We want a flagship for our building-block range: a six-legged walking robot that kids of ten and up build themselves, then drive from a remote or phone and program with stored moves. Parents tell us our current sets are over in an afternoon, so I want at least 800 pieces, no tools, and no single push above 90 N. Going along a table or hard floor, all six legs should visibly step. It should do 0.1 m/s, turn on the spot and not fall over. Give it a glowing eye and two arms with cannons (nothing fires) that stay where you pose them.

It has to fit the system we already sell: 8 mm pitch, 4.9 mm pin holes, 4.8 mm studs and cross holes, 3.2 mm bars, plates 3.2 and bricks 9.6 mm high. Keep it inside 320 x 320 mm with the legs moving, 360 mm tall and 1.25 kg, so it fits a desk and a child can lift it. The supply is 3.7 V nominal, charged over USB-C, good for 0.7 hours of driving. EN 71 and ASTM F963 apply, and a child must not be able to get at the battery without a tool.

We expect 30,000 a year and I'd like it to leave the factory at about 90 dollars. We're a plastics moulder with a small assembly bench, so only things with wires in them get put together here. The longest part our presses take is 170 mm. The toolroom can tune small standard inserts to 0.01 mm, but over a whole part expect about 0.1 mm of scatter.

---

**What the brief loads**

I design for 1.1 kg, which is 10.8 N on the floor. The robot must roll at 0.1 m/s, steer, and keep feet down in front and behind. The builder's hands set the other loads: up to 90 N on any joint, and sideways knocks on thin trim. Price and a small bench limit motors and wiring. The 800 pieces rule out a few large shells.

**Six legs that step, two wheels that carry**

Twelve servos, two a leg, would really walk. At even 2.50 dollars each they take 30 of the 90 dollars, and they need twelve leads and calibration. Two motors, one for each side's legs, are cheap. But steering makes the sides drift out of step, and then fewer than three feet can be down.

So two 32 mm wheels just inside the middle legs carry and steer the robot, and the legs are geared to them. The wheels stand 157.6 mm apart. Driven in opposite directions, they turn it on the spot. The corner feet stop it pitching over. The two legs of each end share one shaft, half a turn apart, so one front foot and one rear foot are always at or near the floor. The left motor turns the front shaft and the right motor the rear, so this holds however it steers.

**Choosing the ratio**

A 32 mm wheel needs 60 rpm for 0.1 m/s. A size 130 motor runs at 9,700 rpm loaded, so the ratio may be 162 at most. Four 11:33 stages inside the motor unit give 81. Outside, 8 to 24 teeth give 3, and 20 to 12 step back up by 1.67. The total is 146: 66.5 rpm and 0.11 m/s.

The leg shafts stay at 40 rpm, an unhurried step. Wheels on that same speed would manage only 0.067 m/s, hence the step-up.

The greased meshes pass about 90% each. I allow 29% for the five dry ones with their plain bearings. Each wheel then gets 0.74 mN m x 146 x 0.66 x 0.29 = 0.021 N m rated, and 0.055 N m at the driver's 1.25 A limit. I estimate that walking takes 0.017 N m. That is a thin margin, and the first thing to measure.

**Turning a crank into a step**

Each corner leg hangs from an upper crank of 5.5 mm throw. A 16 mm link from a lower crank, a quarter turn apart, swings it. The foot stays within 2.4 mm of the floor for half a turn and lifts 19 mm in the other half. A slotted guide would need fewer pieces, but also a special beam that slides under load. Here every joint in the linkage turns. A front foot carries about a fifth of the weight, 2.2 N, on an 11 mm acetal ball that slides on the floor.

The middle legs carry nothing. A bevel pair turns a 4 mm crank, and a 24 mm rod swings each leg between 7° and 22° outward from a hip at its top.

**A sealed unit between open gear frames**

Motors, gearboxes, cell and board share one screwed case, 56 x 72 x 48 mm. It splits through the gear shafts, so the bench lays each shaft in from above and closes the lid. The last mesh carries 0.106 N m / 8.25 mm = 13 N at the current limit, so it is 4 mm wide against 2.5 for the others.

Two dowels at each joint locate the case parts. With 0.1 mm scatter, two round seats could fight each other, so one seat is a slot.

On each side, two open frames, 16 mm apart between centres, hold most of the module 1 gears. Four spacers keep them apart, and two braces join the sides. The leg shafts run right across the robot, with three sleeves on each to stiffen it against twisting.

**Materials and what moulding asks for**

At 30,000 kits a year, with many shapes repeated in each, injection moulding suits every plastic piece. All plain colours of a shape share one mould, which serves the price. Bright trim is metallised ABS, not metal.

- ABS: beams, panels, armour, studded pieces. Beams part in mid-thickness, where core pins from both halves meet.
- Acetal: pins, axles, cranks and larger gears, which slide or spring. The 8- and 12-tooth spur gears are PA6, so most dry meshes pair two different plastics.
- PC: clear pieces. Natural rubber: tyres, pressed in a mould. TPE: ribbed hoses.

Friction pins have a 4.75 mm shank, four ribs over 4.98 mm in each hole, and slots that let them give. I expect 14 N to push one in and 22 N to pull it out.

Plates that cover many studs can't have a tight round socket for each, because 0.1 mm of scatter would wedge them. They are hollow, and thin walls and tubes grip the studs and yield a little.

**Torso, arms and eye**

A fixed waist of panels stands on the unit's lid and carries a pinned frame with a studded face. Each arm turns on a pin with higher ribs, 5.0 mm in the 4.9 hole, from 42° down to 103° up. Each cannon turns freely with its long cross axle. The gold mast sets the height of 321 mm.

The eye has three blue LEDs on a small board in a clear hood, which the bench glues shut.

**Supply and leads**

I buy in the motors, an 850 mAh cell with protection, steel pins and screws. Running current is about 1.1 A, so 0.85 / 1.1 = 0.77 h. The controller cuts a stalled motor after 1 s, and a resettable fuse in each motor lead backs it up.

Motor leads have slack, so they plug in while the tray is lifted. The lamp lead leaves the rear wall and climbs through the waist. The holes for it in the studded pieces are 4.6 mm at the mouth and no less than 4.3 inside, for a plug 4.1 mm across its corners. The four smooth hoses to the arms are ornament, seated 6.4 mm deep at each end.

**Building and repair**

The bench delivers the closed unit and the lamp. The child builds the frames and leg shafts, the gear trains and wheels, then the legs, waist, torso and arms. Everything the child joins is meant to come apart by hand. A worn gear between the frames is reached by taking off that side's legs, wheel column and outer frame. The unit is replaced whole.

**Check against the brief**

- Pieces: met, over 900 against 800. No tools: met, the child's joints all press or snap.
- Footprint: met, inside 320 x 320 mm. The middle legs reach about 280 mm across when both are out, and the length is about 250 mm.
- Height: met, 321 mm against 360. Mass: not shown. I design for 1.1 kg against 1.25, but the pieces' masses must still be summed, and the robot weighed.
- Speed: 0.11 m/s by calculation, to be tested with the dry gears. Turning on the spot: provided for by the two drives, to be tested.
- Visible stepping: met on all six legs. The wheels do the propelling.
- Not falling over: to be tested, with the arms at both ends of travel. The body nods by about 2°.
- Run time: 0.77 h by calculation, to be tested. 3.7 V and USB-C: met.
- System sizes: met, except for the handles' bar, which is drawn at 3.1 mm and must grow to 3.2. Studs are 0.04 mm over the nominal 4.8 so that they grip.
- Glowing eye: met. Remote, phone and stored moves: to be tested. The board has a radio controller, but its program and the remote are separate jobs, which must be finished first.
- 90 N: to be tested. The tightest single joint, at a rod holder, should need about 74 N. The chest plate must be pressed on a few studs at a time. A corner leg's second rail meets seven pins and an axle. The pins alone need 7 x 14 = 98 N if it is pushed on square, so the instructions must start it at one end, pin by pin.
- Arms holding their pose: to be tested, also after long use.
- Longest moulding: met, an axle of 151.8 mm against 170.
- Battery behind screws: met. EN 71 and ASTM F963: to be tested, above all fingers near the open gears. If they can be pinched, the gears need covers, which aren't in the model yet.
- 90 dollars: not costed. Moulds, bought parts and bench time must be added up before release. Two motors, shared moulds, metallised plastic and little bench work serve it.

Weak spots still open:

- Each wheel overhangs one beam. At most half the weight, 5.4 N, at 10.9 mm gives 59 N mm on a slit acetal pin, which will creep if the robot stands for months. It needs a second bearing or a steel axle.
- Long spins may draw about 0.67 A a motor. The fuses hold only 0.62 A in a warm case, so they may trip. F2 and F3 must be resized to hold more than 0.67 A warm, yet still trip in a stall.
- There are no encoders. Stored moves are timed and will drift. I have to ask you whether that will do; if not, the wheels need encoders.

design.py (build123d, millimetres) builds the pieces and their assembly, and ends with product, the parts list, where each made piece names the folder of its shop programs. Its other words: bodies: what moves as one, the first standing still; joins: how the copies of a body hold; joints: a tree, each at 0 in the pose drawn; loops: pins that close a linkage; couples: gears, screws, belts and cables; rolls: how it runs on the floor; cables: drawn only; order: each copy with the way it comes from, and how far; show: about six seconds of the product at work; along: threaded on before the wire is fixed; yearly: how many are made in a year; spec: the ratings, loads, sizes and flows of such a product; drives: what moves each axis. Part 1 of 3:

FILE: design.py
"""Programmable building-block hexapod: a kit of moulded beams, pins, gears, fairings and bricks round one motor unit."""

from collections import Counter, defaultdict
from contextlib import contextmanager
from functools import cache
from itertools import combinations
from math import acos, asin, atan2, cos, degrees, dist, hypot, pi, radians, sin, sqrt, tan

from build123d import *


# ---- The 8 mm studless beam and studded brick system. Its standard faces are the 4.8 stud, the 4.9 pin hole, the 4.8 cross hole and its axle, and the 3.2 bar
# Studs, bars and cross holes grip by hundredths; their mould inserts are cut steel-safe and tuned to 0.01.
PITCH = 8
BEAM = 7.8  # a beam is this wide and thick
HALF = BEAM / 2
HOLE, STUD_HOLE = 4.9, 4.8  # pin hole and stud socket
SEAT, SEAT_DEPTH = 6.0, 0.9  # counterbore for a pin's collar or lip
GRIP, PEG = STUD_HOLE + 0.04, HOLE + 0.04  # studs, and pegs for pin holes
RUN = HOLE - 0.15  # the shanks of all pins, and cross axles, have this play
COLLAR, PIN_BORE, PIN_WAIST, PIN_TIP = 5.8, 3.1, 2.9, 4.6
BLIND_FLOOR, HALF_PIN_WAIST = 1.5, -2  # where a bore ends or is narrowest, from the collar
LIP, LIP_WIDE = 5.3, 2.4  # a lip stands only on the back of each leaf, where the slit lets it give way
SLIT, SLIT_DEPTH, SLOT = 1.1, 5.2, 9  # the slit in a pin's end, and the length of the slot between its ribs
FRICTION, STIFF_FRICTION = HOLE + 0.08, HOLE + 0.1  # over the ribs of a friction pin, and of a shoulder's pin
RIB_SQUARE, RIB_LONG, RIB_PLACE = 4, 2.4, 2.3  # the four ribs are the corners of this square
AXLE, AXLE_ARM = RUN, 1.82  # cross axle
CROSS, CROSS_ARM = 4.8, 1.78  # cross hole, at its waist; it grips the flanks of the axle's arms
BAR, BAR_HOLE, STUD_BORE = 3.2, 3.16, 2.8
BAR_GRIP = 3.5  # a drafted bar socket has its size so far below its mouth
PLATE, BRICK, STUD, SOCKET = 3.2, 9.6, 1.7, 2.0  # heights of plate, brick and stud; depth of a socket
WALL, SKIN = 1.5, 1.2
FLOAT = 0.25  # of two round seats, one is a slot that is so much longer at each end
DRAFT = 0.6
SLOPE = tan(radians(DRAFT))
LAND = HALF - SEAT_DEPTH  # from a hole's middle to the floor of its counterbore

# ---- Gears
PRESSURE_ANGLE = 20
TOOTH_WIDTH = 3.8
ROOT_FILLET = 0.4  # in the 8-tooth gear's flat roots
STEP_WHEEL, STEP_PINION = 20, 12  # from the main shaft to the drop shaft
STEP_UP = STEP_WHEEL / STEP_PINION
STEP_WIDTH = 7  # the wheel's rim
FINE_MODULE, FINE_PINION, FINE_WHEEL = 0.5, 11, 33  # inside the motor unit
FINE_CENTRES = FINE_MODULE * (FINE_PINION + FINE_WHEEL) / 2
FINE_SHIFT = 0.35  # profile shift in modules, from wheel to pinion, so that their roots are equally strong
FINE_WIDTH, LAST_WIDTH, SPINDLE = 2.5, 4, 2  # the last mesh is wider
FINE_LENGTH, LAST_LENGTH = (FINE_WIDTH + width + 1 for width in (FINE_WIDTH, LAST_WIDTH))

# ---- Fairings
FAIRING_FLAT, FAIRING_RADIUS, SLIM_RADIUS = 4, 15.8, 10
BOSS_ACROSS, BOSS_ALONG, BOSS_DROP, BOSS_FLOOR = 16, 12, 8, 1.3  # the sunk pin boss, from the line of lugs
LONG_LUGS, SLIM_LUG = (20, 36), 28
CURVE_LENGTH, CURVE_LUG, CURVE_BOSS = 88, 18, 34
WIDE_PINS, WIDE_LUG = (0, 16), 28
WIDE_BOSS, WIDE_DROP, WIDE_EYE = (32, 4), 2, (14, 48)
BASE_EDGE = ((0, PITCH / 2), (0, -1))  # an edge hole, and the way it opens
LONG_EDGES = [BASE_EDGE, *[((0, y), (-1, 0)) for y in LONG_LUGS]]
SLIM_EDGES = [BASE_EDGE, ((0, SLIM_LUG), (-1, 0))]
CURVE_EDGES = [((0, s * (CURVE_LENGTH - PITCH) / 2), (0, s)) for s in (1, -1)] + [((0, s * CURVE_LUG), (-1, 0)) for s in (1, -1)]
WIDE_EDGES = [((x, PITCH / 2), (0, -1)) for x in WIDE_PINS] + [((0, WIDE_LUG), (-1, 0))]

# ---- Panels: face holes, and edge holes with the way they open, from the panel's middle
SIDE_CROSS = [(28, 0), (28, 8), (28, -8), (20, 0), (36, 0)]
SIDE_HOLES = [(-36, 0), (-36, 8), (-28, 8), (-28, -8), (4, 8), (4, -8), *SIDE_CROSS]
SIDE_EDGES = [((-36, -8), (-1, 0)), ((36, 8), (1, 0))]
ROOF_HOLES = [(x, y) for x in (-44, -36, -28, -4, 4, 28, 36, 44) for y in (-16, 16)] + [(-44, 0), (-12, 0), (-4, 0), (28, 0)]
ROOF_EDGES = [((x, 16 * s), (0, s)) for x in (-16, 20) for s in (1, -1)]
ROOF_BLEND = 2.4
WAIST_HOLES = [(x, y) for x in (-24, -8, 8, 24) for y in (-16, 16)] + [(-24, 0), (24, 0), (-8, -8), (8, -8)]
WAIST_EDGES = [((x, 16), (0, 1)) for x in (-16, 0, 16)]
BACK_HOLES = [(x, y) for x in (-8, 8) for y in (-8, 8)]
FRAME_EDGES = [((x, 16 * s), (0, s)) for x in (-16, 0, 16) for s in (1, -1)] + [((24 * s, y), (s, 0)) for y in (-8, 8) for s in (1, -1)]

# ---- Chassis
TYRE, RIM = 32, 23.6
WHEEL_HUB = 0.8  # holds the tyre clear of the idler when the wheel cambers under load
WHEEL_X, WHEEL_Z = 78 + WHEEL_HUB, TYRE / 2
INNER_X, GEAR_X, OUTER_X, COLUMN_X = 32, 40, 48, 64
MAIN_Z, BEVEL_Z, OUTPUT_Z, DROP_Z, IDLER_Z = 64, 88, 104, 48, 32
CRANK_Y, UPPER_Z = 32, 96
TIES = [(y, z) for y in (-16, 16) for z in (80, OUTPUT_Z)]  # pins and spacers between the gear frames
BRACE_Y = CRANK_Y - PITCH
THROW, SHORT_THROW = 5.5, 4  # corner and middle cranks
CRANK_LEAD = 90  # the lower crank against the upper
# The two legs of an end share one shaft, half a turn apart, so that one foot is always down. The left motor turns the front shaft, the right motor the rear
PAIR_DRIVE = {-1: 1, 1: -1}
CRANK_ANGLE = {-1: 225, 1: 120}  # the left upper cranks, front and rear, from outward toward up
CARRIER_X = {-1: 64, 1: 80}  # front and rear
MID_CRANK, ROD, HIP_X, HIP_Z = 142.5, 24, 80, 120
DECK_Z = 120

# ---- Legs: heights along the leg from its black band, depths outward from its rails
SPLAY = 22.5
REACH, SHORT_REACH = 16, 12
LOW_ARM, HIGH_ARM, ROD_PIN, HIP_PIN = 8, 32, 16, 48
LEAN = degrees(asin((REACH - SHORT_REACH) / (HIGH_ARM - LOW_ARM)))
HANG = 13.6  # the lower arm below the middle of the carrier
HANGER, HANGER_RISE = 20, 2  # from the carrier's axle to the upper crank pin
LINK, LINK_DROP = 2 * PITCH, HANG + PITCH  # the link to the lower crank pin, and its block below the carrier's middle
HUB_WAIST = (HANG + HANGER_RISE - PITCH) / 2  # the middle of the lower arm's long cross hole
BALL = 11
SHIN = 24

# ---- Motor unit, from the middle of its underside
UNIT_Z = 68
UNIT_WIDE, UNIT_LONG, UNIT_CORNER, UNIT_DRAFT = 55.8, 71.8, 3, 1
TUB, TRAY, LID = 24, 12, 12
UNIT_SCREWS = [(23.5 * a, 26 * b) for a in (1, -1) for b in (1, -1)]
SPIGOTS = [(x, y) for x, y in UNIT_SCREWS if x * y > 0]  # hollow dowels round two of the screws locate tub, tray and lid
SPIGOT, SPIGOT_HIGH, SPIGOT_SEAT, SPIGOT_PLAY = 4.4, 1.2, 1.4, 0.04
UNIT_PIN_X, LID_PIN_Y, TRAY_PIN_Y = 24, 32, 16
MOTOR_FACE, MOTOR_LENGTH, MOTOR_DIA, MOTOR_FLATS = 6.4, 25, 20.1, 15.1  # size 130
MOTOR_NOSE, MOTOR_TAIL = (6.15, 1.7), (9.9, 2.3)  # its two bosses, across and long
MOTOR_SHAFT, MOTOR_SHAFT_LONG = 9.4, 38  # its shaft, beyond the face and overall
SEAT_PLAY, GEAR_PLAY = 0.15, 0.15
STACK, STACK_STEP = 9, 3.1  # where the first gear begins, and from gear to gear
BOARD_WIDE, BOARD_LONG, BOARD_Y, BOARD_Z, BOARD_THICK, BOARD_HOLE = 38, 64, 2, 12, 1.6, 2.4
BOARD_SCREWS = [(15.5 * a, y) for a in (1, -1) for y in (-26, 24)]
CELL, CELL_Y = (30, 43, 7), -1  # a 703040 pouch with its protection board across the lead end
USB_X, SWITCH_X, USB_Z, LAMP_PLUG_Z = -10.5, 10.5, BOARD_Z + BOARD_THICK + 1.7, BOARD_Z + BOARD_THICK + 1.5
OUTPUT_X, OUTPUT_FLOOR = STACK + 3 * STACK_STEP, 2.9
BRACE_EDGES = [((s * UNIT_PIN_X, 0), (s, 0)) for s in (1, -1)]
TUB_PINS = [((s * UNIT_PIN_X, 0, PITCH / 2), (s, 0, 0)) for s in (1, -1)]
TRAY_PINS = [((s * UNIT_PIN_X, y, PITCH / 2 - TRAY), (s, 0, 0)) for s in (1, -1) for y in (TRAY_PIN_Y, -TRAY_PIN_Y)]
LID_PINS = [(a * UNIT_PIN_X, b * LID_PIN_Y, LID - PITCH / 2) for a in (1, -1) for b in (1, -1)]
LIGHTS_X = 17.4  # the charge and link lights
TUB_PORTS = [((USB_X, USB_Z), (9.8, 4.2)), ((0, LAMP_PLUG_Z + 0.5), (6, 5.6)), ((SWITCH_X, BOARD_Z + BOARD_THICK + 2.6), (10.4, 6)),
             ((LIGHTS_X + 0.6, LAMP_PLUG_Z), (2.6, 2.6))]  # USB-C socket, lamp socket, switch, lights
USB_RECESS, USB_RECESS_DEPTH = (12.8, 7), 0.75  # takes the USB-C plug's body, 12.35 x 6.5 at most
MOTOR_LEAD, MOTOR_PLUG_HOLE, CORE = (-16, 11.4), (5, 6.4), 0.9  # passes a JST PH plug, 4.5 x 5.8
LAMP_RISER_Y, LEAD_HOLE, LAMP_CORE = -8, 4.6, 0.8  # passes a JST SH plug, 4.1 across its corners
TERMINAL_X, TERMINAL_Z = MOTOR_LEAD[0] - MOTOR_FACE, 3  # the motor's solder tags, from its face
PLUG_Z = UNIT_Z + BOARD_Z + BOARD_THICK + 2.6
MOTOR_LOOP = [((-18, 17.5, 85.5), (0, 1, 0)), ((-17.5, 26, 86.5), (0, 1, 0)), ((-12.5, 31, 88), (1, 0, 0)), ((-7.5, 26, 89), (0, -1, 0)), ((-12.5, 17.5, 88.5), (-0.6, -1, 0))]  # slack, to plug in with the tray lifted
# JST PH sockets on the main board: where the plug's wires leave, and the way
SOCKETS = {"cell": ((0, -27.5), (0, -1)), "left": ((-11.5, MOTOR_LEAD[1]), (-1, 0)), "right": ((11.5, -MOTOR_LEAD[1]), (1, 0))}
LAMP_BOARD, LAMP_PEGS, LAMP_PEG = (17.6, 9.6), [(-6.6, 2.4), (6.6, -2.4)], 2

# ---- Torso and arms
WAIST_X, FRAME_X, SIDE_X = 16, 32, 40
BELLY_Z, ROOF_Z = 160, 232
FACE_PIN_Y = -48
FACE = FACE_PIN_Y - PITCH / 2 - 2 * PLATE  # the studded front
EYE_Z, EYE, LENS = 196, 47.8, 31.6
EYE_STUD_RADIUS, LENS_CROWN = 20, 6.4
EYE_ROOM = 28  # the hollow behind the lens; its rim clears the lamp hood's studs, which only the tubes grip
EYE_LEAD = (4, 192)
SHOULDER_Y, SHOULDER_Z, CANNON_X, CANNON_Z, RING_Y = -32, 192, 80, 184, -48
ARM_RANGE = [-42, 103]  # from the lifted front leg to the brow
RING_HOLES = [(a * p, b * q) for a, b in ((4, 12), (12, 4)) for p in (1, -1) for q in (1, -1)]
RING_BOSS, CONVERGE, HOLDER, ROD_STOP = 6, 5.5, 17, 5
CLIP_RISE, TILE_CLIP_RISE, BAR_STOP = 4, 6.2, 5.4
HOSE_RUN, HOSE_RISE = (8, 16), 32
HOSE_SEAT = 2 * BAR  # a smooth hose goes so far into each half pin, through its waist
SMOOTH_HOSES = [(-8, [(70, 3, 219), (84, 13, 205), (78, 3, 187)], (64, 184)),  # y at the torso, the loop, x and z at the arm
                (16, [(64, 24, 223), (78, 24, 215), (80, 6, 203)], (80, 192))]
TRAVEL = 20  # a piece comes in from so far
DISH_RISE, DISH_TILT, DISH_TURN, DISH_NECK, DISH_STALK = 9.5, 38, 40, 2, 7.5
MAST_Z = ROOF_Z + PITCH / 2 + 3 * PLATE
HEIGHT = 321

BASE = (Align.CENTER, Align.CENTER, Align.MIN)


# ======== Features that the pieces share

def polar(radius, angle):
    return radius * cos(radians(angle)), radius * sin(radians(angle))


def grid(nx, ny=1):
    return [((i - (nx - 1) / 2) * PITCH, (j - (ny - 1) / 2) * PITCH) for i in range(nx) for j in range(ny)]


def outline(points, plane=Plane.XY):
    """A closed polygon on a plane."""
    area = sum(a[0] * b[1] - a[1] * b[0] for a, b in zip(points, [*points[1:], points[0]]))
    with BuildSketch(plane) as sketch:
        Polygon(*(points if area > 0 else points[::-1]), align=None)
    return sketch.sketch


def turned(profile):
    """A body of revolution about Z, from (radius, z) corners."""
    with BuildPart() as body:
        revolve(outline(profile, Plane.XZ), Axis.Z)
    return body.part


def pad(length, width, z0, z1, at=(0, 0), corner=0, draft=DRAFT):
    """A block that has its size at z0 and draws in toward z1."""
    with BuildPart() as block:
        with BuildSketch(Plane.XY.offset(z0)), Locations(at):
            RectangleRounded(length, width, corner) if corner else Rectangle(length, width)
        extrude(amount=abs(z1 - z0), taper=draft)
        if z1 < z0:
            mirror(about=Plane.XY.offset(z0), mode=Mode.REPLACE)
    return block.part


def post(diameter, z0, z1, at=(0, 0), draft=DRAFT):
    """A round boss that has its diameter at z0 and draws in toward z1."""
    return Pos(*at) * turned([(0, z0), (diameter / 2, z0), (diameter / 2 - abs(z1 - z0) * tan(radians(draft)), z1), (0, z1)])


def bar_between(a, b):
    """One straight run of a beam, parted in the middle of its thickness."""
    with BuildPart() as run:
        with BuildSketch(), Locations(((a[0] + b[0]) / 2, (a[1] + b[1]) / 2)):
            if a == b:
                Circle(HALF)
            else:
                SlotCenterToCenter(hypot(b[0] - a[0], b[1] - a[1]), BEAM, rotation=degrees(atan2(b[1] - a[1], b[0] - a[0])))
        extrude(amount=HALF, taper=DRAFT)
        mirror(about=Plane.XY)
    return run.part


@cache
def pin_hole(seats=2):
    """The standard pin hole along Z, counterbored at both ends or at +Z only."""
    mouth = [(HOLE / 2, LAND), (SEAT / 2, LAND), (SEAT / 2 + 0.05, PITCH / 2), (0, PITCH / 2)]
    far = [(r, -z) for r, z in mouth[::-1]] if seats == 2 else [(0, -LAND - 0.2), (HOLE / 2, -LAND - 0.2)]
    return turned(far + mouth)


@cache
def cross_hole(depth=PITCH / 2):
    """The standard cross hole along Z, opening out both ways from its waist."""
    flare = depth * SLOPE
    with BuildPart() as hole:
        arm = [(CROSS_ARM / 2 + flare, -depth), (CROSS_ARM / 2, 0), (CROSS_ARM / 2 + flare, depth)]
        for plane in (Plane.XZ, Plane.YZ):
            extrude(outline(arm + [(-x, z) for x, z in arm[::-1]], plane), amount=CROSS, both=True)
        add(turned([(0, -depth), (CROSS / 2 + flare, -depth), (CROSS / 2, 0), (CROSS / 2 + flare, depth), (0, depth)]), mode=Mode.INTERSECT)
    return hole.part


def cross_socket(depth):
    """A blind cross hole from its floor at z = 0."""
    with BuildPart() as hole:
        add(cross_hole(depth))
        split(bisect_by=Plane.XY)
    return hole.part


def cross_shaft(z0, z1):
    """A length of cross axle with lead-ins at its ends."""
    with BuildPart() as shaft:
        with BuildSketch(Plane.XY.offset(z0)):
            Rectangle(AXLE + 1, AXLE_ARM)
            Rectangle(AXLE_ARM, AXLE + 1)
        extrude(amount=z1 - z0)
        add(turned([(0, z0), (AXLE / 2 - 0.3, z0), (AXLE / 2, z0 + 0.4), (AXLE / 2, z1 - 0.4), (AXLE / 2 - 0.3, z1), (0, z1)]), mode=Mode.INTERSECT)
    return shaft.part


def pin_end(beams=1):
    """Profile of a pin from its collar at z = 0 through so many beams to its tip."""
    end = beams * PITCH - 0.1
    return [(COLLAR / 2, 0.95), (RUN / 2, 0.95), (RUN / 2, end - 0.5), (PIN_TIP / 2, end), (PIN_BORE / 2, end)]


def pin_tip(beams, collar=(0, 0, 0)):
    """The place of a pin's tip, so many beams above or below its collar; its Z axis points out of the pin."""
    return Pos(collar) * Rot(180 * (beams < 0), 0, 0) * Pos(0, 0, abs(beams) * PITCH - 0.1)


def slit_blade(reach=1):
    """The round-ended slit below a pin's tip, carried on so far beyond it."""
    half, root, flare = SLIT / 2, SLIT / 2 - SLIT_DEPTH, (SLIT_DEPTH + reach) * SLOPE
    with BuildPart() as blade:
        with BuildSketch(Plane.YZ):
            with BuildLine():
                Polyline((half, root), (half + flare, reach), (-half - flare, reach), (-half, root))
                ThreePointArc((-half, root), (0, -SLIT_DEPTH), (half, root))
            make_face()
        extrude(amount=COLLAR / 2, both=True)
    return blade.part


@cache
def lips():
    """Two lips below a pin's tip, with a lead-in of 32 degrees and a back of 45."""
    rise = (LIP - RUN) / 2
    with BuildPart() as pair:
        add(turned([(2, -SEAT_DEPTH), (RUN / 2, -SEAT_DEPTH), (LIP / 2, rise - SEAT_DEPTH), (LIP / 2, -0.55), (PIN_TIP / 2, 0), (2, 0)]))
        Box(LIP_WIDE, PITCH, PITCH, mode=Mode.INTERSECT)
    return pair.part


@cache
def ribs(across=FRICTION):
    """Four low ribs with ramped ends, round a pin's shank."""
    side = [(across / 2, RIB_LONG / 2 - 0.5), (RUN / 2 - 0.05, RIB_LONG / 2), (2, RIB_LONG / 2)]
    with BuildPart() as four:
        add(turned([(r, -z) for r, z in side[::-1]] + side))
        Box(RIB_SQUARE, RIB_SQUARE, PITCH, mode=Mode.INTERSECT)
    return four.part


def snap_ends(*tips):
    with Locations(*tips):
        add(lips())
        add(slit_blade(), mode=Mode.SUBTRACT)


def cut(tool, places):
    if places:
        with Locations(*places):
            add(tool, mode=Mode.SUBTRACT)


def facing(at, way):
    """A place whose Z axis points along way."""
    return Location(Plane(Vector(at), z_dir=Vector(way)))


def studs(points, z, bore=0):
    if points:
        with Locations(*[(x, y, z) for x, y in points]):
            add(turned([(0, 0), (GRIP / 2, 0), (GRIP / 2, STUD - 0.2), (GRIP / 2 - 0.2, STUD), (0, STUD)]))
            if bore:
                Cylinder(bore / 2, 2 * STUD, mode=Mode.SUBTRACT)


def sockets(points):
    with Locations(*points):
        Cylinder(STUD_HOLE / 2, SOCKET, align=BASE, mode=Mode.SUBTRACT)


def seat_pair(diameter, depth, hole, slotted, z=0):
    """Two blind seats above z: a round one, and a slot that points at it."""
    with Locations((*hole, z)):
        Cylinder(diameter / 2, depth, align=BASE, mode=Mode.SUBTRACT)
    with BuildSketch(Plane.XY.offset(z)) as plan, Locations(slotted):
        SlotCenterToCenter(2 * FLOAT, diameter, rotation=degrees(atan2(slotted[1] - hole[1], slotted[0] - hole[0])))
    extrude(plan.sketch, amount=depth, mode=Mode.SUBTRACT)


def slot(middle, length):
    """A round-ended slot along Z, through a pin or peg in Y."""
    with BuildPart(mode=Mode.PRIVATE) as tool:
        with BuildSketch(Plane.XZ), Locations((0, middle)):
            SlotOverall(length, SLIT, rotation=90)
        extrude(amount=HALF, both=True)
    return tool.part


def tooth_half_angle(teeth, radius, backlash, shift=0):
    """Half the angle of an involute tooth of module 1 at a radius; radial below the base circle."""
    base = teeth / 2 * cos(radians(PRESSURE_ANGLE))
    involute = lambda r: tan(a := acos(min(1, base / r))) - a
    return degrees((pi / 2 + 2 * shift * tan(radians(PRESSURE_ANGLE)) - backlash) / teeth + involute(teeth / 2) - involute(radius))


def gear_outline(teeth, module=1, addendum=0.7, dedendum=1.3, backlash=0.2, shift=0, root_fillet=0):
    """Involute teeth, one of them on +X. The roots are round, or flat between two fillets."""
    root, tip = teeth / 2 + shift - dedendum, teeth / 2 + shift + addendum
    start = max(root + 0.4, teeth / 2 * cos(radians(PRESSURE_ANGLE)))
    flank = [(r * module, tooth_half_angle(teeth, r, backlash, shift)) for r in (start, (start + tip) / 2, tip)]
    with BuildSketch() as sketch:
        with BuildLine():
            for k in range(teeth):
                here, next_ = 360 * k / teeth, 360 * (k + 1) / teeth
                ThreePointArc(*[polar(r, here - a) for r, a in flank])
                Line(polar(flank[2][0], here - flank[2][1]), polar(flank[2][0], here + flank[2][1]))
                ThreePointArc(*[polar(r, here + a) for r, a in flank])
                r, a = flank[0]
                if root_fillet:
                    corner = root * module / cos(radians(180 / teeth - a))
                    FilletPolyline(polar(r, here + a), polar(corner, here + a), polar(corner, next_ - a), polar(r, next_ - a), radius=root_fillet)
                else:
                    ThreePointArc(polar(r, here + a), polar(root * module, (here + next_) / 2), polar(r, next_ - a))
        make_face()
    return sketch.sketch


def fine_outline(teeth):
    """A pinion or wheel of the motor unit"""
    return gear_outline(teeth, FINE_MODULE, 0.9, 1.15, 0.18, FINE_SHIFT if teeth == FINE_PINION else -FINE_SHIFT)


# ======== Beams, frames and panels

@cache
def beam_pockets():
    """The waisted coring between two holes, on both faces."""
    with BuildPart() as pockets:
        with BuildSketch(Plane.XY.offset(-HALF)):
            Rectangle(3.4, 4.6)
            with GridLocations(PITCH, PITCH, 2, 1):
                Circle(3.7, mode=Mode.SUBTRACT)
        extrude(amount=SEAT_DEPTH, taper=3)
        mirror(about=Plane.XY)
    return pockets.part


def beam(*runs, crosses=()):
    """A flat beam of straight runs, with a hole at every pitch."""
    holes, gaps = set(), []
    with BuildPart() as part:
        for a, b in runs:
            add(bar_between(a, b))
            steps = round(hypot(b[0] - a[0], b[1] - a[1]) / PITCH)
            along = lambda k: tuple(p + (q - p) * k / max(steps, 1) for p, q in zip(a, b))
            holes |= {along(k) for k in range(steps + 1)}
            gaps += [Location(along(k + 0.5), 90 * (a[0] == b[0])) for k in range(steps)]
        cut(pin_hole(), sorted(holes - set(crosses)))
        cut(cross_hole(), crosses)
        cut(beam_pockets(), gaps)
    return part.part


def straight_beam(holes, crosses=()):
    return beam((grid(holes)[0], grid(holes)[-1]), crosses=[grid(holes)[k] for k in crosses])


def make_spacer():
    return straight_beam(1)


def make_beam_2():
    return straight_beam(2)


def make_beam_3():
    return straight_beam(3)


def make_beam_4():
    return straight_beam(4)


def make_beam_7():
    return straight_beam(7)


def make_beam_9():
    return straight_beam(9)


def make_leg_rail():
    return straight_beam(15, crosses=[0])


def make_short_leg_rail():
    return straight_beam(13)


def make_bent_beam_3x5():
    return beam(((0, 0), (32, 0)), ((0, 0), (0, 16)))


def make_bent_beam_3x6():
    return beam(((0, 0), (40, 0)), ((0, 0), (0, 16)))


def make_tee_beam():
    return beam(((0, 0), (16, 0)), ((0, -8), (0, 8)))


def cross_beam(holes):
    """A beam whose holes run along Z and Y in turn."""
    spots = grid(holes)
    with BuildPart() as part:
        add(bar_between(spots[0], spots[-1]))
        cut(pin_hole(), spots[::2])
        cut(pin_hole(), [facing(p, (0, 1, 0)) for p in spots[1::2]])
        with BuildSketch(Plane.XY.offset(HALF), Plane.XY.offset(0.5 - HALF)), Locations(*spots[1::2]):
            Rectangle(10, 4.6)
            with GridLocations(2 * PITCH, PITCH, 2, 1):
                Circle(HALF, mode=Mode.SUBTRACT)
        extrude(amount=-0.5, mode=Mode.SUBTRACT)
    return part.part


def make_cross_beam_5():
    return cross_beam(5)


def make_cross_beam_7():
    return cross_beam(7)


def make_cross_beam_9():
    return cross_beam(9)


def edge_holes(edges):
    """Holes into the edges of a frame or bar; a groove inside each gives room to the pin's lips."""
    cut(pin_hole(1), [facing(at, way) for at, way in edges])
    with BuildPart(mode=Mode.PRIVATE) as groove:
        with BuildSketch():
            Rectangle(2, SEAT)
        extrude(amount=HALF, both=True, taper=-DRAFT)
    cut(groove.part, [Location(Vector(at) - Vector(way) * (LAND + 1), 90 * abs(way[1])) for at, way in edges])


def make_frame_5x7():
    corners = [(-24, -16), (24, -16), (24, 16), (-24, 16)]
    with BuildPart() as part:
        for a, b in zip(corners, corners[1:] + corners[:1]):
            add(bar_between(a, b))
        cut(pin_hole(), [(x, y) for x in (-24, -8, 8, 24) for y in (-16, 16)] + [(-24, 0), (24, 0)])
        edge_holes(FRAME_EDGES)
        for z in (HALF, -HALF):  # sunk fields over the edge holes
            add([pad(*((7, 5) if way[1] else (5, 7)), z, z * 0.88, at) for at, way in FRAME_EDGES], mode=Mode.SUBTRACT)
    return part.part


def make_brace():
    """A bar with a pin hole in each end, which ties the two sides under the motor unit"""
    with BuildPart() as part:
        add([pad(UNIT_WIDE, BEAM, 0, z) for z in (HALF, -HALF)])
        for z in (HALF, -HALF):  # coring
            add(pad(2 * UNIT_PIN_X - 13, BEAM - 2 * WALL, z, z * 0.2), mode=Mode.SUBTRACT)
        edge_holes(BRACE_EDGES)
    return part.part


def make_gear_frame():
    """Five by nine holes, with a cross of bars for the middle shafts, and ears for the motor's axle and the upper ties"""
    return beam(*[((-32, y), (32, y)) for y in (-16, 0, 16)], *[((x, -16), (x, 16)) for x in (-32, 32)], ((0, -16), (0, 24)), *[((x, 16), (x, 24)) for x in (-16, 16)])


def panel(nx, ny, holes, edges):
    """A closed face on +Z, hollow behind, with bosses for face holes and lugs for edge holes."""
    length, width = nx * PITCH - 0.2, ny * PITCH - 0.2
    with BuildPart() as room:
        add(pad(length - 2 * WALL, width - 2 * WALL, -HALF, HALF - WALL, corner=HALF - WALL))
        for at in holes:
            add(post(BEAM + 0.1, HALF, -HALF, at), mode=Mode.SUBTRACT)
        for a, b in combinations(holes, 2):
            if dist(a, b) == PITCH:  # a web between neighbours
                add(pad(5, 5, HALF, -HALF, ((a[0] + b[0]) / 2, (a[1] + b[1]) / 2)), mode=Mode.SUBTRACT)
        for at, way in edges:
            add(pad(PITCH + 0.5 * abs(way[1]), PITCH + 0.5 * abs(way[0]), HALF, -HALF, (at[0] + way[0], at[1] + way[1])), mode=Mode.SUBTRACT)
    with BuildPart() as part:
        add([pad(length, width, 0, z, corner=2.5) for z in (HALF, -HALF)])
        add([pocket for pocket in room.solids() if pocket.volume > 30], mode=Mode.SUBTRACT)
        cut(pin_hole(), holes)
        cut(pin_hole(1), [facing(at, way) for at, way in edges])
    return part.part


def make_side_panel_left():
    with BuildPart() as part:
        add(panel(10, 3, SIDE_HOLES, SIDE_EDGES))
        with Locations((-12, -6.5, HALF)):  # sunk field
            Box(23, 8, 0.7, mode=Mode.SUBTRACT)
        (x, y), *arms = SIDE_CROSS  # pockets between the five holes of the cross
        cut(beam_pockets().solids().sort_by(Axis.Z)[-1], [Location(((x + u) / 2, (y + v) / 2), 90 * (u == x)) for u, v in arms])
        add(pad(25, 2, HALF, HALF - 1, (10.5, 1.5 * PITCH + 0.3)), mode=Mode.SUBTRACT)  # rebate over the hose sockets
    return part.part


def make_side_panel_right():
    return mirror(make_side_panel_left(), Plane.XZ)


def make_roof_panel():
    """Its front edge is rounded between the holes."""
    front = 0.1 - 6 * PITCH
    with BuildPart() as blends:
        add([pad(2 * ROOF_BLEND, PITCH, HALF + 1, HALF - ROOF_BLEND, (front, y)) for y in (-PITCH, PITCH)])
        with Locations((front + ROOF_BLEND, 0, HALF - ROOF_BLEND)):
            Cylinder(ROOF_BLEND, 4 * PITCH, rotation=(90, 0, 0), mode=Mode.SUBTRACT)
    with BuildPart() as part:
        add(panel(12, 5, ROOF_HOLES, ROOF_EDGES))
        add(blends.part, mode=Mode.SUBTRACT)
    return part.part


def make_panel_3x5():
    return panel(5, 3, BACK_HOLES, [])


def make_panel_5x7():
    return panel(7, 5, WAIST_HOLES, WAIST_EDGES)


# ======== Fairings: X across from the line of lugs, Y along, Z outward

def fairing_body(radius, y0, y1, inset=0):
    """All that lies under a fairing's face, or so far below it."""
    foot, r = HALF - radius, radius - inset
    with BuildPart() as body:
        with BuildSketch(Plane.XZ.offset(-y1)):
            with BuildLine():
                Polyline((FAIRING_FLAT, foot + r), (-HALF, foot + r), (-HALF, foot), (FAIRING_FLAT + r, foot))
                CenterArc((FAIRING_FLAT, foot), r, 0, 90)
            make_face()
        extrude(amount=y1 - y0)
    return body.part


def lug(at, way):
    """The block round an edge hole; it stops short, so that the pin's lip springs open behind it."""
    size = [BEAM - SEAT_DEPTH * abs(w) for w in way]
    return pad(*size, HALF - 0.6, -HALF, tuple(p + w * SEAT_DEPTH / 2 for p, w in zip(at, way)))


def fairing(radius, y0, y1, edges, bosses=(), tip=None, edge=()):
    """tip: the end of the straight edge and the point; edge: the curved edge, as (degrees round the curve, Y)."""
    foot = HALF - radius
    with BuildPart() as part:
        add(fairing_body(radius, y0, y1))
        add(fairing_body(radius, y0, y1, SKIN), mode=Mode.SUBTRACT)
        add(pad(4 * radius, y1 - y0, HALF, foot - 1, (0, (y0 + y1) / 2)), mode=Mode.INTERSECT)  # draft on its ends
        if tip:
            shoulder, (tip_x, tip_y) = tip
            extrude(outline([(-HALF - 1, shoulder - 1), (tip_x + 1, tip_y + 1), (-HALF - 1, tip_y + 1)]), amount=PITCH, both=True, mode=Mode.SUBTRACT)
            slant = Plane((FAIRING_FLAT, 0, foot), x_dir=(1, 0, -1), z_dir=(1, 0, 1))
            line = [((tip_x - FAIRING_FLAT - radius) / sqrt(2), tip_y), *[(radius * sin(radians(a - 45)), y) for a, y in edge]]
            extrude(outline([(line[0][0] - 2, y1 + 2), *line, (radius, line[-1][1]), (radius, y1 + 2)], slant), amount=2 * radius, mode=Mode.SUBTRACT)
        for at, way in edges:
            add(lug(at, way))
        for y in bosses:
            at = (BOSS_ACROSS, y)
            add(post(10.2, HALF, HALF - BOSS_DROP - BOSS_FLOOR, at) & fairing_body(radius, y0, y1))
            add(post(7.7, HALF - BOSS_DROP, -HALF - BOSS_DROP, at, 0.7))
            add(post(7.9, HALF + 1, HALF - BOSS_DROP, at), mode=Mode.SUBTRACT)
        cut(pin_hole(), [(BOSS_ACROSS, y, -BOSS_DROP) for y in bosses])
        cut(pin_hole(1), [facing(at, way) for at, way in edges])
    return part.part


def make_long_fairing_a():
    return fairing(FAIRING_RADIUS, 0.1, 55, LONG_EDGES, [BOSS_ALONG], (51, (0, 55)), [(8, 48), (40, 44), (62, 15), (70, 0)])


def make_long_fairing_b():
    return mirror(make_long_fairing_a(), Plane.XZ)


def make_short_fairing_a():
    return fairing(FAIRING_RADIUS, 0.1, 39, [BASE_EDGE], [BOSS_ALONG], (35, (0, 39)), [(42, 32), (52, 22), (66, 17)])


def make_short_fairing_b():
    return mirror(make_short_fairing_a(), Plane.XZ)


def nose_window():
    """It runs on from the boss's arch, and ends parallel to the fairing's slanted end."""
    left, right = BOSS_ACROSS - 3.7, BOSS_ACROSS + 3.7
    with BuildPart() as window:
        extrude(outline([(left, BOSS_ALONG), (right, BOSS_ALONG), (right, 33), (left, 28.6)], Plane.XY.offset(HALF - BOSS_DROP)), amount=BOSS_DROP + 1, taper=-DRAFT)
    return window.part


def make_nose_fairing_a():
    with BuildPart() as part:
        add(fairing(FAIRING_RADIUS, 0.1, 37, [BASE_EDGE], [BOSS_ALONG]))
        add(pad(1.6, 15, HALF, HALF - BOSS_DROP, (BOSS_ACROSS - 4.3, BOSS_ALONG + 9)) & fairing_body(FAIRING_RADIUS, 0, 37))  # a rib behind the window's edge
        extrude(outline([(-5, 22), (21, 37.5), (-5, 37.5)], Plane.XY.offset(-FAIRING_RADIUS)), amount=2 * FAIRING_RADIUS, mode=Mode.SUBTRACT)
        add(nose_window(), mode=Mode.SUBTRACT)
    return part.part


def make_nose_fairing_b():
    return mirror(make_nose_fairing_a(), Plane.XZ)


def make_slim_fairing_a():
    return fairing(SLIM_RADIUS, 0.1, 38, SLIM_EDGES, (), (34, (1, 38)), [(22, 33), (57, 0)])


def make_slim_fairing_b():
    return mirror(make_slim_fairing_a(), Plane.XZ)


def make_curved_panel():
    return fairing(FAIRING_RADIUS, 0.1 - CURVE_LENGTH / 2, CURVE_LENGTH / 2 - 0.1, CURVE_EDGES, [-CURVE_BOSS, CURVE_BOSS])


def make_wide_fairing_a():
    shape = [(-HALF, 0.1), (33, 0.1), (35, 4), (30, 18), (16, 38), (0, 53), (-HALF, 49)]
    with BuildPart() as part:
        extrude(outline(shape, Plane.XY.offset(HALF - WALL)), amount=WALL)
        for at, way in WIDE_EDGES:
            add(lug(at, way))
        add(post(10.2, HALF, HALF - WIDE_DROP - BOSS_FLOOR, WIDE_BOSS) & extrude(outline(shape), amount=HALF, mode=Mode.PRIVATE))
        add(post(7.7, HALF - WIDE_DROP, -HALF - WIDE_DROP, WIDE_BOSS, 0.7))
        add([post(7.9, HALF + 1, HALF - WIDE_DROP, WIDE_BOSS), pad(7, 3, HALF + 1, HALF - WIDE_DROP, (WIDE_BOSS[0] + 0.5, 0.5))], mode=Mode.SUBTRACT)  # its recess opens at the corner
        add(post(BEAM, HALF, -HALF, WIDE_EYE))
        add(pad(4, 12, HALF, HALF - 3, (WIDE_EYE[0], WIDE_EYE[1] - PITCH)))
        cut(pin_hole(), [(*WIDE_BOSS, -WIDE_DROP)])
        cut(cross_hole(), [WIDE_EYE])
        cut(pin_hole(1), [facing(at, way) for at, way in WIDE_EDGES])
    return part.part


def make_wide_fairing_b():
    return mirror(make_wide_fairing_a(), Plane.XZ)


def make_nose_cover():
    """A ribbed shield with a window, on an eye at its lower end; Y runs up, Z forward."""
    with BuildPart() as part:
        with BuildSketch(Plane.XZ.offset(-40)):
            with Locations((0, -7)):
                Circle(10.5)
                Circle(9, mode=Mode.SUBTRACT)
            Rectangle(16, 8, align=(Align.CENTER, Align.MIN), mode=Mode.INTERSECT)
        extrude(amount=35.5)
        with Locations(*[(x, 22.25, 0) for x in (-6.5, 6.5)]):
            Cylinder(1.5, 35.5, rotation=(90, 0, 0))
        Cylinder(HALF, BEAM, rotation=(0, 90, 0))
        with Locations((0, 4.5, 1.5)):
            Box(BEAM, 5, 3)
        with BuildSketch(), Locations((0, 20)):
            SlotOverall(14, 5, rotation=90)
        extrude(amount=5, mode=Mode.SUBTRACT)
        cut(pin_hole(), [facing((0, 0, 0), (1, 0, 0))])
    return part.part


# ======== Pins, axles and connectors

def pin(beams, across=None):
    """One beam's length below the collar, and so many above it. A friction pin grips by ribs on the springy sides of its slots.
    It takes about 14 N to push into a beam, and 22 N to pull its lips out"""
    far = (beams - 1) * PITCH
    with BuildPart() as part:
        add(turned([(r, -z) for r, z in pin_end()[::-1]] + pin_end(beams) + [(PIN_WAIST / 2, far / 2)]))
        if across:
            with Locations(*[(0, 0, z) for z in sorted({-RIB_PLACE, RIB_PLACE, far + RIB_PLACE})]):
                add(ribs(across))
            add(slot(0, SLOT), mode=Mode.SUBTRACT)
            if far:
                add(slot(far + 1.5, SLOT - 2), mode=Mode.SUBTRACT)
        snap_ends(pin_tip(-1), pin_tip(beams))
    return part.part


def make_pin():
    return pin(1, FRICTION)


def make_long_pin():
    return pin(2, FRICTION)


def make_smooth_pin():
    return pin(1)


def make_pivot_pin():
    """Its higher ribs hold an arm's elevation"""
    return pin(1, STIFF_FRICTION)


def make_through_pin():
    """A smooth pin through three beams, with lips at each end and no collar"""
    with BuildPart() as part:
        end = pin_end(1.5)[2:]
        add(turned([(r, -z) for r, z in end[::-1]] + end + [(PIN_WAIST / 2, 0)]))
        snap_ends(pin_tip(-1.5), pin_tip(1.5))
    return part.part


def make_half_pin():
    """A pin below, with its ribs halfway along its leaves, and a hollow stud above."""
    with BuildPart() as part:
        stud = [(COLLAR / 2, -0.1), (GRIP / 2, -0.1), (GRIP / 2, STUD), (BAR / 2, STUD), (PIN_WAIST / 2, HALF_PIN_WAIST)]
        add(turned([(r, -z) for r, z in pin_end()[::-1]] + stud))
        with Locations((0, 0, -PITCH / 2 - 1)):
            add(ribs(FRICTION - 0.02))
        snap_ends(pin_tip(-1))
    return part.part


def stub_pin(beams):
    """A smooth pin's end with a blind bore, above or below z = 0."""
    with BuildPart() as part:
        add(turned([(r, beams * z) for r, z in pin_end() + [(PIN_WAIST / 2, BLIND_FLOOR), (0, BLIND_FLOOR), (0, 0), (COLLAR / 2, 0)]]))
        snap_ends(pin_tip(beams))
    return part.part


def axle_pin(length):
    with BuildPart() as part:
        add(stub_pin(-1))
        add(cross_shaft(-0.5, length - 0.1))
    return part.part


def make_axle_pin():
    return axle_pin(PITCH)


def make_wheel_pin():
    return axle_pin(1.5 * PITCH + WHEEL_HUB)


def axle(pitches):
    return cross_shaft(0.1 - pitches * PITCH / 2, pitches * PITCH / 2 - 0.1)


def make_axle_1():
    return axle(1)


def make_axle_3():
    return axle(3)


def make_axle_4():
    return axle(4)


def make_axle_6():
    return axle(6)


def make_axle_7():
    return axle(7)


def make_axle_8():
    return axle(8)


def make_axle_12():
    return axle(12)


def make_axle_15():
    return axle(15)


def make_axle_19():
    return axle(19)


def make_crankshaft():
    """A cross shaft below z = 0, a web, and a crank pin that snaps into the rod."""
    with BuildPart() as part:
        with BuildSketch(Plane.XY.offset(0.1)), Locations((SHORT_THROW / 2, 0)):
            SlotCenterToCenter(SHORT_THROW, SEAT)
        extrude(amount=HALF - 0.1)
        add(cross_shaft(0.1 - 3.5 * PITCH, 1))
        with Locations((SHORT_THROW, 0, PITCH / 2)):
            Cylinder(COLLAR / 2, 0.4)
            add(stub_pin(1))
    return part.part


def make_crank():
    """A hub for a cross axle, a web, and a crank pin for one beam and a half bush"""
    with BuildPart() as part:
        Cylinder(3.6, BEAM)
        with BuildSketch(Plane.XY.offset(HALF)), Locations((THROW / 2, 0)):
            SlotCenterToCenter(THROW, 7.2)
        extrude(amount=-3)
        with Locations((THROW, 0)):
            add(cross_shaft(2, 2 * PITCH - 0.1))
        cut(cross_hole(), [(0, 0)])
    return part.part

def bush(length):
    end = length / 2 - 0.1
    side = [(3.3, end - 1.4), (3.6, end - 1.1), (3.6, end), (0, end)]
    with BuildPart() as part:
        add(turned([(r, -z) for r, z in side[::-1]] + side))
        cut(cross_hole(), [(0, 0)])
    return part.part


def make_bush():
    return bush(PITCH)


def make_half_bush():
    return bush(PITCH / 2)


def make_sleeve():
    with BuildPart() as part:
        with BuildSketch():
            RegularPolygon(3.5, 8, major_radius=False, rotation=22.5)
        extrude(amount=PITCH - 0.1, taper=DRAFT)
        mirror(about=Plane.XY)
        cut(cross_hole(PITCH), [(0, 0)])
    return part.part


def cross_block(reach, hole, turn=0, hub=0):
    """An upright hole at the origin, and a pin hole across it at reach. hub: the top of a collar round the upright hole."""
    with BuildPart() as part:
        add(bar_between((0, 0), (reach + PITCH, 0)))
        with BuildSketch(Plane.XZ), Locations(((reach - PITCH) / 2, 0)):
            SlotCenterToCenter(reach + PITCH, BEAM)
        extrude(amount=PITCH, both=True, mode=Mode.INTERSECT)
        if hub:
            add(post(7.2, HALF, hub))
        cut(hole, [Rot(0, 0, turn)])
        cut(pin_hole(), [facing((reach, 0), (0, 1, 0))])
        for side in (1, -1):  # coring of the shank
            add(pad(reach - 8.2, BEAM - 3, side * HALF, side * 0.75, (reach / 2, 0)), mode=Mode.SUBTRACT)
    return part.part


def make_cross_block():
    """Its collar passes the foot's load up to the skew block, so that the axle's grip carries none"""
    return cross_block(REACH, Pos(0, 0, HUB_WAIST) * cross_hole((HANG + HANGER_RISE) / 2), hub=HANG + HANGER_RISE - PITCH / 2)


def make_short_cross_block():
    return cross_block(SHORT_REACH, cross_hole())


def make_skew_block():
    return cross_block(HANGER, cross_hole(), SPLAY)


def make_link_block():
    """An upright cross hole, and a cheek that carries the link's pin one pitch inward and one pitch aside"""
    with BuildPart() as part:
        add([bar_between((0, 0), (0, PITCH)), bar_between((0, PITCH), (2 * PITCH, PITCH))])
        with BuildSketch(Plane.XZ):
            SlotCenterToCenter(2 * PITCH, BEAM)
        extrude(amount=2 * PITCH, both=True, mode=Mode.INTERSECT)
        cut(cross_hole(), [Rot(0, 0, -SPLAY)])
        cut(pin_hole(), [facing((PITCH, PITCH), (0, 1, 0))])
        for side in (1, -1):  # coring of the corner
            add(pad(BEAM - 3, 6, side * HALF, side * 0.75, (0, PITCH - 0.6), corner=2), mode=Mode.SUBTRACT)
    return part.part


def make_glide_ball():
    """The foot slides on it, between the ends of the rails."""
    with BuildPart() as part:
        Sphere(BALL / 2)
        Box(2 * BALL, 2 * BALL, BEAM, mode=Mode.INTERSECT)
        cut(cross_hole(), [(0, 0)])
    return part.part


# ======== Gears and wheels

def make_gear_8():
    """Its flat roots clear the tips of the wheel's gear when the wheel cambers under load"""
    with BuildPart() as part:
        extrude(gear_outline(8, addendum=1, dedendum=0.95, root_fillet=ROOT_FILLET), amount=HALF, both=True)
        cut(cross_hole(), [(0, 0)])
    return part.part


def make_gear_12():
    """The drop shaft's pinion, behind the wheel column"""
    with BuildPart() as part:
        extrude(gear_outline(STEP_PINION, addendum=0.9, dedendum=1.2), amount=TOOTH_WIDTH / 2, both=True)
        add([post(7, 0, HALF), post(7, 0, -HALF)])
        cut(cross_hole(), [(0, 0)])
    return part.part


def make_gear_20():
    """A wide rim whose teeth are bevelled at both ends, on a sunk web. Only its hub bears on the frame and the column."""
    side = [(0, STEP_WIDTH / 2), (8.4, STEP_WIDTH / 2), (11, TOOTH_WIDTH / 2)]
    with BuildPart() as part:
        extrude(gear_outline(STEP_WHEEL, addendum=0.8), amount=HALF, both=True)
        add(turned([(r, -z) for r, z in side] + side[::-1]), mode=Mode.INTERSECT)
        add([post(12.6, s * HALF, s, draft=3) for s in (1, -1)], mode=Mode.SUBTRACT)
        add([post(7, 0, HALF), post(7, 0, -HALF)])
        cut(cross_hole(), [(0, 0)])
    return part.part


def make_gear_24():
    with BuildPart() as part:
        extrude(gear_outline(24), amount=TOOTH_WIDTH / 2, both=True)
        with BuildSketch(Plane.XY.offset(1), Plane.XY.offset(-2)):
            Circle(9.3)
        extrude(amount=1, mode=Mode.SUBTRACT)
        with Locations(*grid(2, 2)):
            Cylinder(3.5, TOOTH_WIDTH + 1.4)
        add([post(7, 0, HALF), post(7, 0, -HALF)])
        with Locations(*grid(2, 2)):
            Cylinder(STUD_HOLE / 2 - 0.3, BEAM, mode=Mode.SUBTRACT)
        cut(cross_hole(), [(0, 0)])
    return part.part


def make_gear_40():
    holes = RING_HOLES + grid(2, 2)
    with BuildPart() as part:
        extrude(gear_outline(40, addendum=0.85, dedendum=1.15), amount=TOOTH_WIDTH / 2, both=True)
        with BuildSketch(Plane.XY.offset(0.9), Plane.XY.offset(-1.9)):
            Circle(17.4)
        extrude(amount=1, mode=Mode.SUBTRACT)
        with Locations(*holes):
            Cylinder(4.1, RING_BOSS)
        with PolarLocations(13.4, 4, 45):  # ribs
            Box(PITCH + 0.6, 1, TOOTH_WIDTH - 0.4)
        add([post(6.4, 0, HALF), post(6.4, 0, -HALF)])
        with Locations(*RING_HOLES):
            Cylinder(HOLE / 2, BEAM, mode=Mode.SUBTRACT)
        with Locations(*grid(2, 2)):
            Cylinder(STUD_HOLE / 2 - 0.3, BEAM, mode=Mode.SUBTRACT)
        cut(cross_hole(), [(0, 0)])
    return part.part


def make_bevel_12():
    """Module 1, for shafts at right angles; its back is at z = 0 and its apex one pitch above."""
    teeth, radius = 12, 6.6
    spur, cone = teeth * sqrt(2), teeth / sqrt(2)  # the equivalent spur gear, and the cone distance
    flank = [(h, (spur / 2 + h) * radians(tooth_half_angle(spur, spur / 2 + h, 0.25))) for h in (-0.5, 0, 0.5, 0.95)]
    flank.insert(0, (-1.6, flank[0][1] + 0.1))
    with BuildPart() as tooth:
        for k in (0.45, 1.4):
            with BuildSketch(Plane((k * teeth / 2, 0, PITCH - k * teeth / 2), x_dir=(1, 0, 1), z_dir=(-1, 0, 1))):
                Polygon(*[(h * k, -w * k) for h, w in flank], *[(h * k, w * k) for h, w in flank[::-1]], align=None)
        loft(ruled=True)
    root = tan(pi / 4 - 1.15 / cone)
    with BuildPart() as part:
        add(turned([(0, 0), (radius, 0), (radius, 0.9), ((PITCH - 0.9) * root, 0.9), ((PITCH - HALF) * root, HALF), (0, HALF)]))
        with PolarLocations(0, teeth):
            add(tooth.part)
        Cylinder(radius, HALF, align=BASE, mode=Mode.INTERSECT)
        cut(cross_hole(), [(0, 0, HALF / 2)])
    return part.part


def make_wheel():
    edge = TOOTH_WIDTH / 2
    with BuildPart() as part:
        add(turned([(0, -edge), (RIM / 2 + 0.7, -edge), (RIM / 2 + 0.7, -1.3), (RIM / 2, -0.6), (RIM / 2, 0.6), (RIM / 2 + 0.7, 1.3), (RIM / 2 + 0.7, edge), (0, edge)]))
        add(post(7.2, 0, -edge - WHEEL_HUB))
        with PolarLocations(PITCH, 6):
            Cylinder(HOLE / 2, BEAM, mode=Mode.SUBTRACT)
        cut(cross_hole(), [(0, 0)])
    return part.part


def make_tyre():
    """Moulded 2.5% under the rim, and stretched on."""
    edge, bore = TOOTH_WIDTH / 2, RIM / 2 - 0.3
    with BuildPart() as part:
        with BuildSketch(Plane.XZ):
            with BuildLine():
                crown = TYRE / 2 - edge
                Polyline((crown, edge), (bore + 1.6, edge), (bore, 0.5), (bore, -0.5), (bore + 1.6, -edge), (crown, -edge))
                ThreePointArc((crown, -edge), (TYRE / 2, 0), (crown, edge))
            make_face()
        revolve(axis=Axis.Z)
    return part.part


# ======== Studded pieces: the underside is at z = 0

def stud_beam(stud_count, hole_count):
    """Pin holes along Y at the origin's height, and studs half a pitch above them."""
    with BuildPart() as part:
        for z in (PITCH / 2, -HALF):
            add(pad(stud_count * PITCH - 0.2, BEAM, 0, z))
        cut(pin_hole(), [facing(p, (0, 1, 0)) for p in grid(hole_count)])
        studs(grid(stud_count), PITCH / 2)
    return part.part


def make_stud_beam_1():
    return stud_beam(1, 1)


def make_stud_beam_3():
    return stud_beam(3, 3)


def make_stud_beam_4():
    return stud_beam(4, 3)


def tubes(points, room):
    """Thin tubes under a ceiling at z = room; they give a little to the studs that they grip."""
    with Locations(*points):
        add(post(PITCH * sqrt(2) - STUD_HOLE + 2 * room * SLOPE - 0.02, room, 0))
        add(post(4.5, 0, room), mode=Mode.SUBTRACT)


def hollow_underside(plan, spots):
    """Opens a plate's underside within a plan, with a tube wherever three or four stud places stand round it"""
    corners = Counter((x + u, y + v) for x, y in spots for u, v in grid(2, 2))
    extrude(plan, amount=SOCKET, taper=DRAFT, mode=Mode.SUBTRACT)
    tubes([at for at, count in corners.items() if count >= 3], SOCKET)


def block(nx, ny, height, studded=True, lead=None, skin=SKIN):
    """Plate, brick or tile: walls and tubes grip the studs below. lead: a tube that is open for the lamp's lead."""
    length, width, room = nx * PITCH - 0.2, ny * PITCH - 0.2, height - skin
    with BuildPart() as part:
        add(pad(length, width, 0, height))
        add(pad(length - 2 * WALL, width - 2 * WALL, 0, room), mode=Mode.SUBTRACT)
        if ny > 1:
            tubes(grid(nx - 1, ny - 1), room)
        elif nx > 1:
            with Locations(*grid(nx - 1)):
                add(post(PITCH - STUD_HOLE + 2 * room * SLOPE - 0.04, room, 0))
        if lead:
            add(post(LEAD_HOLE, 0, height, lead), mode=Mode.SUBTRACT)
        studs(grid(nx, ny) * studded, height)
    return part.part


def make_plate_1x2():
    return block(2, 1, PLATE)


def make_plate_1x4():
    return block(4, 1, PLATE)


def make_plate_2x3():
    return block(3, 2, PLATE)


def make_plate_3x5():
    return block(5, 3, PLATE)


def make_plate_3x9():
    return block(9, 3, PLATE)


def make_plate_2x9():
    return block(9, 2, PLATE, lead=(EYE_LEAD[0], 0))


def make_plate_4x9():
    return block(9, 4, PLATE, lead=(EYE_LEAD[0], PITCH))


def make_brick_1x4():
    return block(4, 1, BRICK)


def make_brick_2x3():
    return block(3, 2, BRICK, lead=(EYE_LEAD[0], 0))


def make_tile_1x2():
    return block(2, 1, PLATE, False)


def make_tile_1x6():
    return block(6, 1, PLATE, False)


def make_tile_2x3():
    return block(3, 2, PLATE, False)


def make_grille_tile():
    with BuildPart() as part:
        add(block(2, 1, PLATE + 0.6, False, skin=SKIN + 0.6))
        with Locations((0, 0, PLATE + 0.6)), GridLocations(1, 3, 1, 2):
            Box(2 * PITCH, 1.4, 1.8, mode=Mode.SUBTRACT)
    return part.part


def make_fan_tile():
    with BuildPart() as part:
        add(block(2, 2, PLATE + 0.8, False, skin=SKIN + 0.8))
        with BuildSketch(Plane.XY.offset(PLATE + 0.8)):
            with PolarLocations(4.7, 4, 45):
                Ellipse(2, 2.6)
            Circle(1.5)
        extrude(amount=-1, mode=Mode.SUBTRACT)
    return part.part


def make_quarter_tile():
    with BuildPart() as part:
        with BuildSketch() as plan:
            Rectangle(BEAM, BEAM)
            fillet(plan.vertices().sort_by(Axis((0, 0, 0), (1, 1, 0)))[-1], 5.2)
        extrude(amount=PLATE - 0.2)
        sockets([(0, 0)])
    return part.part


def shaped_plate(shape, under, above, hollow=False):
    with BuildPart() as part:
        with BuildSketch() as plan:
            add(outline(shape))
            fillet(plan.vertices(), 0.4)
        extrude(amount=PLATE, taper=DRAFT)
        if hollow:
            with BuildSketch(mode=Mode.PRIVATE) as room:
                add(outline(shape))
                offset(amount=-WALL)
                fillet(room.vertices(), WALL / 2)
            hollow_underside(room.sketch, under)
        else:
            sockets(under)
        studs(above, PLATE)
    return part.part


def both_sides(points):
    return points + [(x, -y) for x, y in points[::-1]]


def make_knee_plate():
    return shaped_plate(both_sides([(-15.9, 11.9), (10, 11.9), (15.9, 4)]), grid(4) + [p for p in grid(4, 3) if p[0] < 12 and p[1]], [p for p in grid(4, 3) if p[0] < 12 or not p[1]], hollow=True)


def make_ankle_plate():
    return shaped_plate(both_sides([(-11.9, 11.9), (-4, 11.9), (11.9, 4.2)]), grid(3), [(0, 0)])


def make_chest_plate():
    """X runs up from the middle of its seven rows."""
    spots = [(x, y) for x, y in grid(7, 9) if abs(y) + 4 <= 22 + 14 * (x + 28) / 32]
    return shaped_plate(both_sides([(27.9, 35.9), (4, 35.9), (-27.9, 22)]), spots, spots, hollow=True)


def flank_plate(hand):
    """X runs to the rear from its front upper socket; hand 1 has Y up."""
    handed = lambda points: [(x, hand * y) for x, y in points]
    shape = [(-11.9, -24), (-2, -24), (36, -2), (36, 3.8), (3.8, 3.8), (3.8, 7.9), (-11.9, 7.9)]
    return shaped_plate(handed(shape), handed([(0, 0), (16, 0), (0, -16)]), handed([(x - 4, y - 4) for x, y in grid(2, 3)] + [(8, -4), (8, -12), (32, 0)]))


def make_flank_plate_left():
    return flank_plate(1)


def make_flank_plate_right():
    return flank_plate(-1)


def make_corner_plate():
    """Its curved wall is thinner than the straight ones, and passes the outer stud places"""
    radius = 4 * PITCH - 0.1
    spots = [(x + 16, y + 16) for x, y in grid(4, 4) if hypot(x + 16, y + 16) < 29]
    with BuildPart() as part:
        with BuildSketch():
            Circle(radius)
            with Locations((0.1, 0.1)):
                Rectangle(40, 40, align=Align.MIN, mode=Mode.INTERSECT)
        extrude(amount=PLATE, taper=DRAFT)
        with BuildSketch(mode=Mode.PRIVATE) as room:
            Circle(radius - SKIN)
            with Locations((0.1 + WALL, 0.1 + WALL)):
                Rectangle(radius, radius, align=Align.MIN, mode=Mode.INTERSECT)
            fillet(room.vertices(), WALL / 2)
        hollow_underside(room.sketch, spots)
        studs(spots, PLATE)
    return part.part


def make_rounded_plate():
    """One by two, with open studs."""
    with BuildPart() as part:
        with BuildSketch():
            SlotCenterToCenter(PITCH, BEAM)
        extrude(amount=PLATE, taper=DRAFT)
        sockets(grid(2))
        studs(grid(2), PLATE)
        with Locations(*grid(2)):
            Cylinder(STUD_BORE / 2, 2 * PITCH, mode=Mode.SUBTRACT)
    return part.part


def round_piece(height, studded=True, bore=0):
    with BuildPart() as part:
        add(post(BEAM, 0, height))
        add(post(STUD_HOLE + 0.02, 0, height - SKIN), mode=Mode.SUBTRACT)
        studs([(0, 0)] * studded, height, bore)
    return part.part


def make_round_plate():
    return round_piece(PLATE)


def make_round_brick():
    return round_piece(BRICK)


def make_jewel():
    """A clear round plate with a hollow stud."""
    return round_piece(PLATE, bore=2.6)


def make_nozzle():
    with BuildPart() as part:
        add(turned([(0, 0), (HALF, 0), (HALF - 0.1, 2.6), (2.6, 3.6), (1.8, 8), (0.8, 8), (0.7, 3.4), (0, 3.4)]))
        sockets([(0, 0)])
    return part.part


def make_handle():
    """A round plate with a bar along X."""
    with BuildPart() as part:
        add([post(BEAM, PLATE / 2, PLATE), post(BEAM, PLATE / 2, 0)])
        with Locations((7, 0, PLATE / 2)):
            Cylinder(BAR / 2 - 0.05, 9, rotation=(0, 90, 0))
        sockets([(0, 0)])
        studs([(0, 0)], PLATE, STUD_BORE)
    return part.part


def sloped(plan, top, inset=0, curved=False):
    """The body over a plan, under a top line of (x, z) points or an arc through three; inset gives the room inside."""
    line = [(x, z - inset) for x, z in top]
    with BuildPart() as body:
        extrude(outline(plan), amount=max(z for _, z in top) + 1, taper=DRAFT)
        with BuildSketch(Plane.XZ):
            with BuildLine():
                ThreePointArc(*line) if curved else Polyline(*line)
                Polyline(line[-1], (line[-1][0], -1), (line[0][0], -1), line[0])
            make_face()
        extrude(amount=3 * PITCH, both=True, mode=Mode.INTERSECT)
    return body.part


def oblong(nx, ny, inset=0):
    x, y = nx * PITCH / 2 - 0.1 - inset, ny * PITCH / 2 - 0.1 - inset
    return [(-x, -y), (x, -y), (x, y), (-x, y)]


def slope(nx, ny, top, above=(), curved=False, roof=SKIN):
    """A hollow slope that falls toward +X."""
    with BuildPart() as part:
        add(sloped(oblong(nx, ny), top, curved=curved))
        add(sloped(oblong(nx, ny, WALL), top, roof, curved), mode=Mode.SUBTRACT)
        reach = top[len(top) // 2][1] - 0.5
        if ny > 1:
            add(post(PITCH * sqrt(2) - STUD_HOLE + 2 * reach * SLOPE - 0.02, reach, 0) & sloped(oblong(nx, ny), top, 0.5))
            add(post(4.5, 0, reach) & sloped(oblong(nx, ny), top, roof), mode=Mode.SUBTRACT)
        else:
            for at in grid(nx - 1):
                add(pad(PITCH - STUD_HOLE + 2 * reach * SLOPE - 0.04, BEAM - 1.5, reach + 2, 0, at) & sloped(oblong(nx, ny), top, 0.5, curved))
        studs(list(above), top[0][1])
    return part.part


def make_slope_1x2():
    return slope(2, 1, [(-8, BRICK), (0, BRICK), (8, 2.2)], [(-4, 0)], roof=1.4)


def make_tall_slope():
    return slope(2, 2, [(-8, 2 * BRICK), (0.5, 2 * BRICK), (8, 2)], [(-4, -4), (-4, 4)], roof=2.4)


def make_leg_strip():
    return slope(4, 1, [(-16, 9), (0, 7.2), (16, 2.6)], curved=True)


def make_ladder_slope():
    top = [(-8, 18), (-5, 18), (8, 3)]
    with BuildPart() as part:
        add(sloped(oblong(2, 1), top))
        add(sloped(oblong(2, 1, WALL), [(-8, 13), (-5, 13), (2, 3.2), (8, 2)]), mode=Mode.SUBTRACT)
        add(pad(PITCH - STUD_HOLE + 0.1, BEAM - 1.5, 8.4, 0))
        for x, floor in ((-2.8, 13), (0.8, 8.8), (4.4, 4.8)):  # the gaps between its rungs
            add(pad(2.4, 4.6, 20, floor, (x, 0)), mode=Mode.SUBTRACT)
    return part.part


def make_grille_slope():
    with BuildPart() as part:
        add(sloped(both_sides([(-7, HALF), (11, HALF)]), [(-7, 6.4), (0, 6.4), (11, 3.6)]))
        sockets([(0, 0)])
        for x, length, floor in ((-4.6, 2.4, 1.5), (0, 4.4, 3), (6.5, 5.8, 1.5)):
            add(pad(length, 5, 7, floor, (x, 0)), mode=Mode.SUBTRACT)
    return part.part
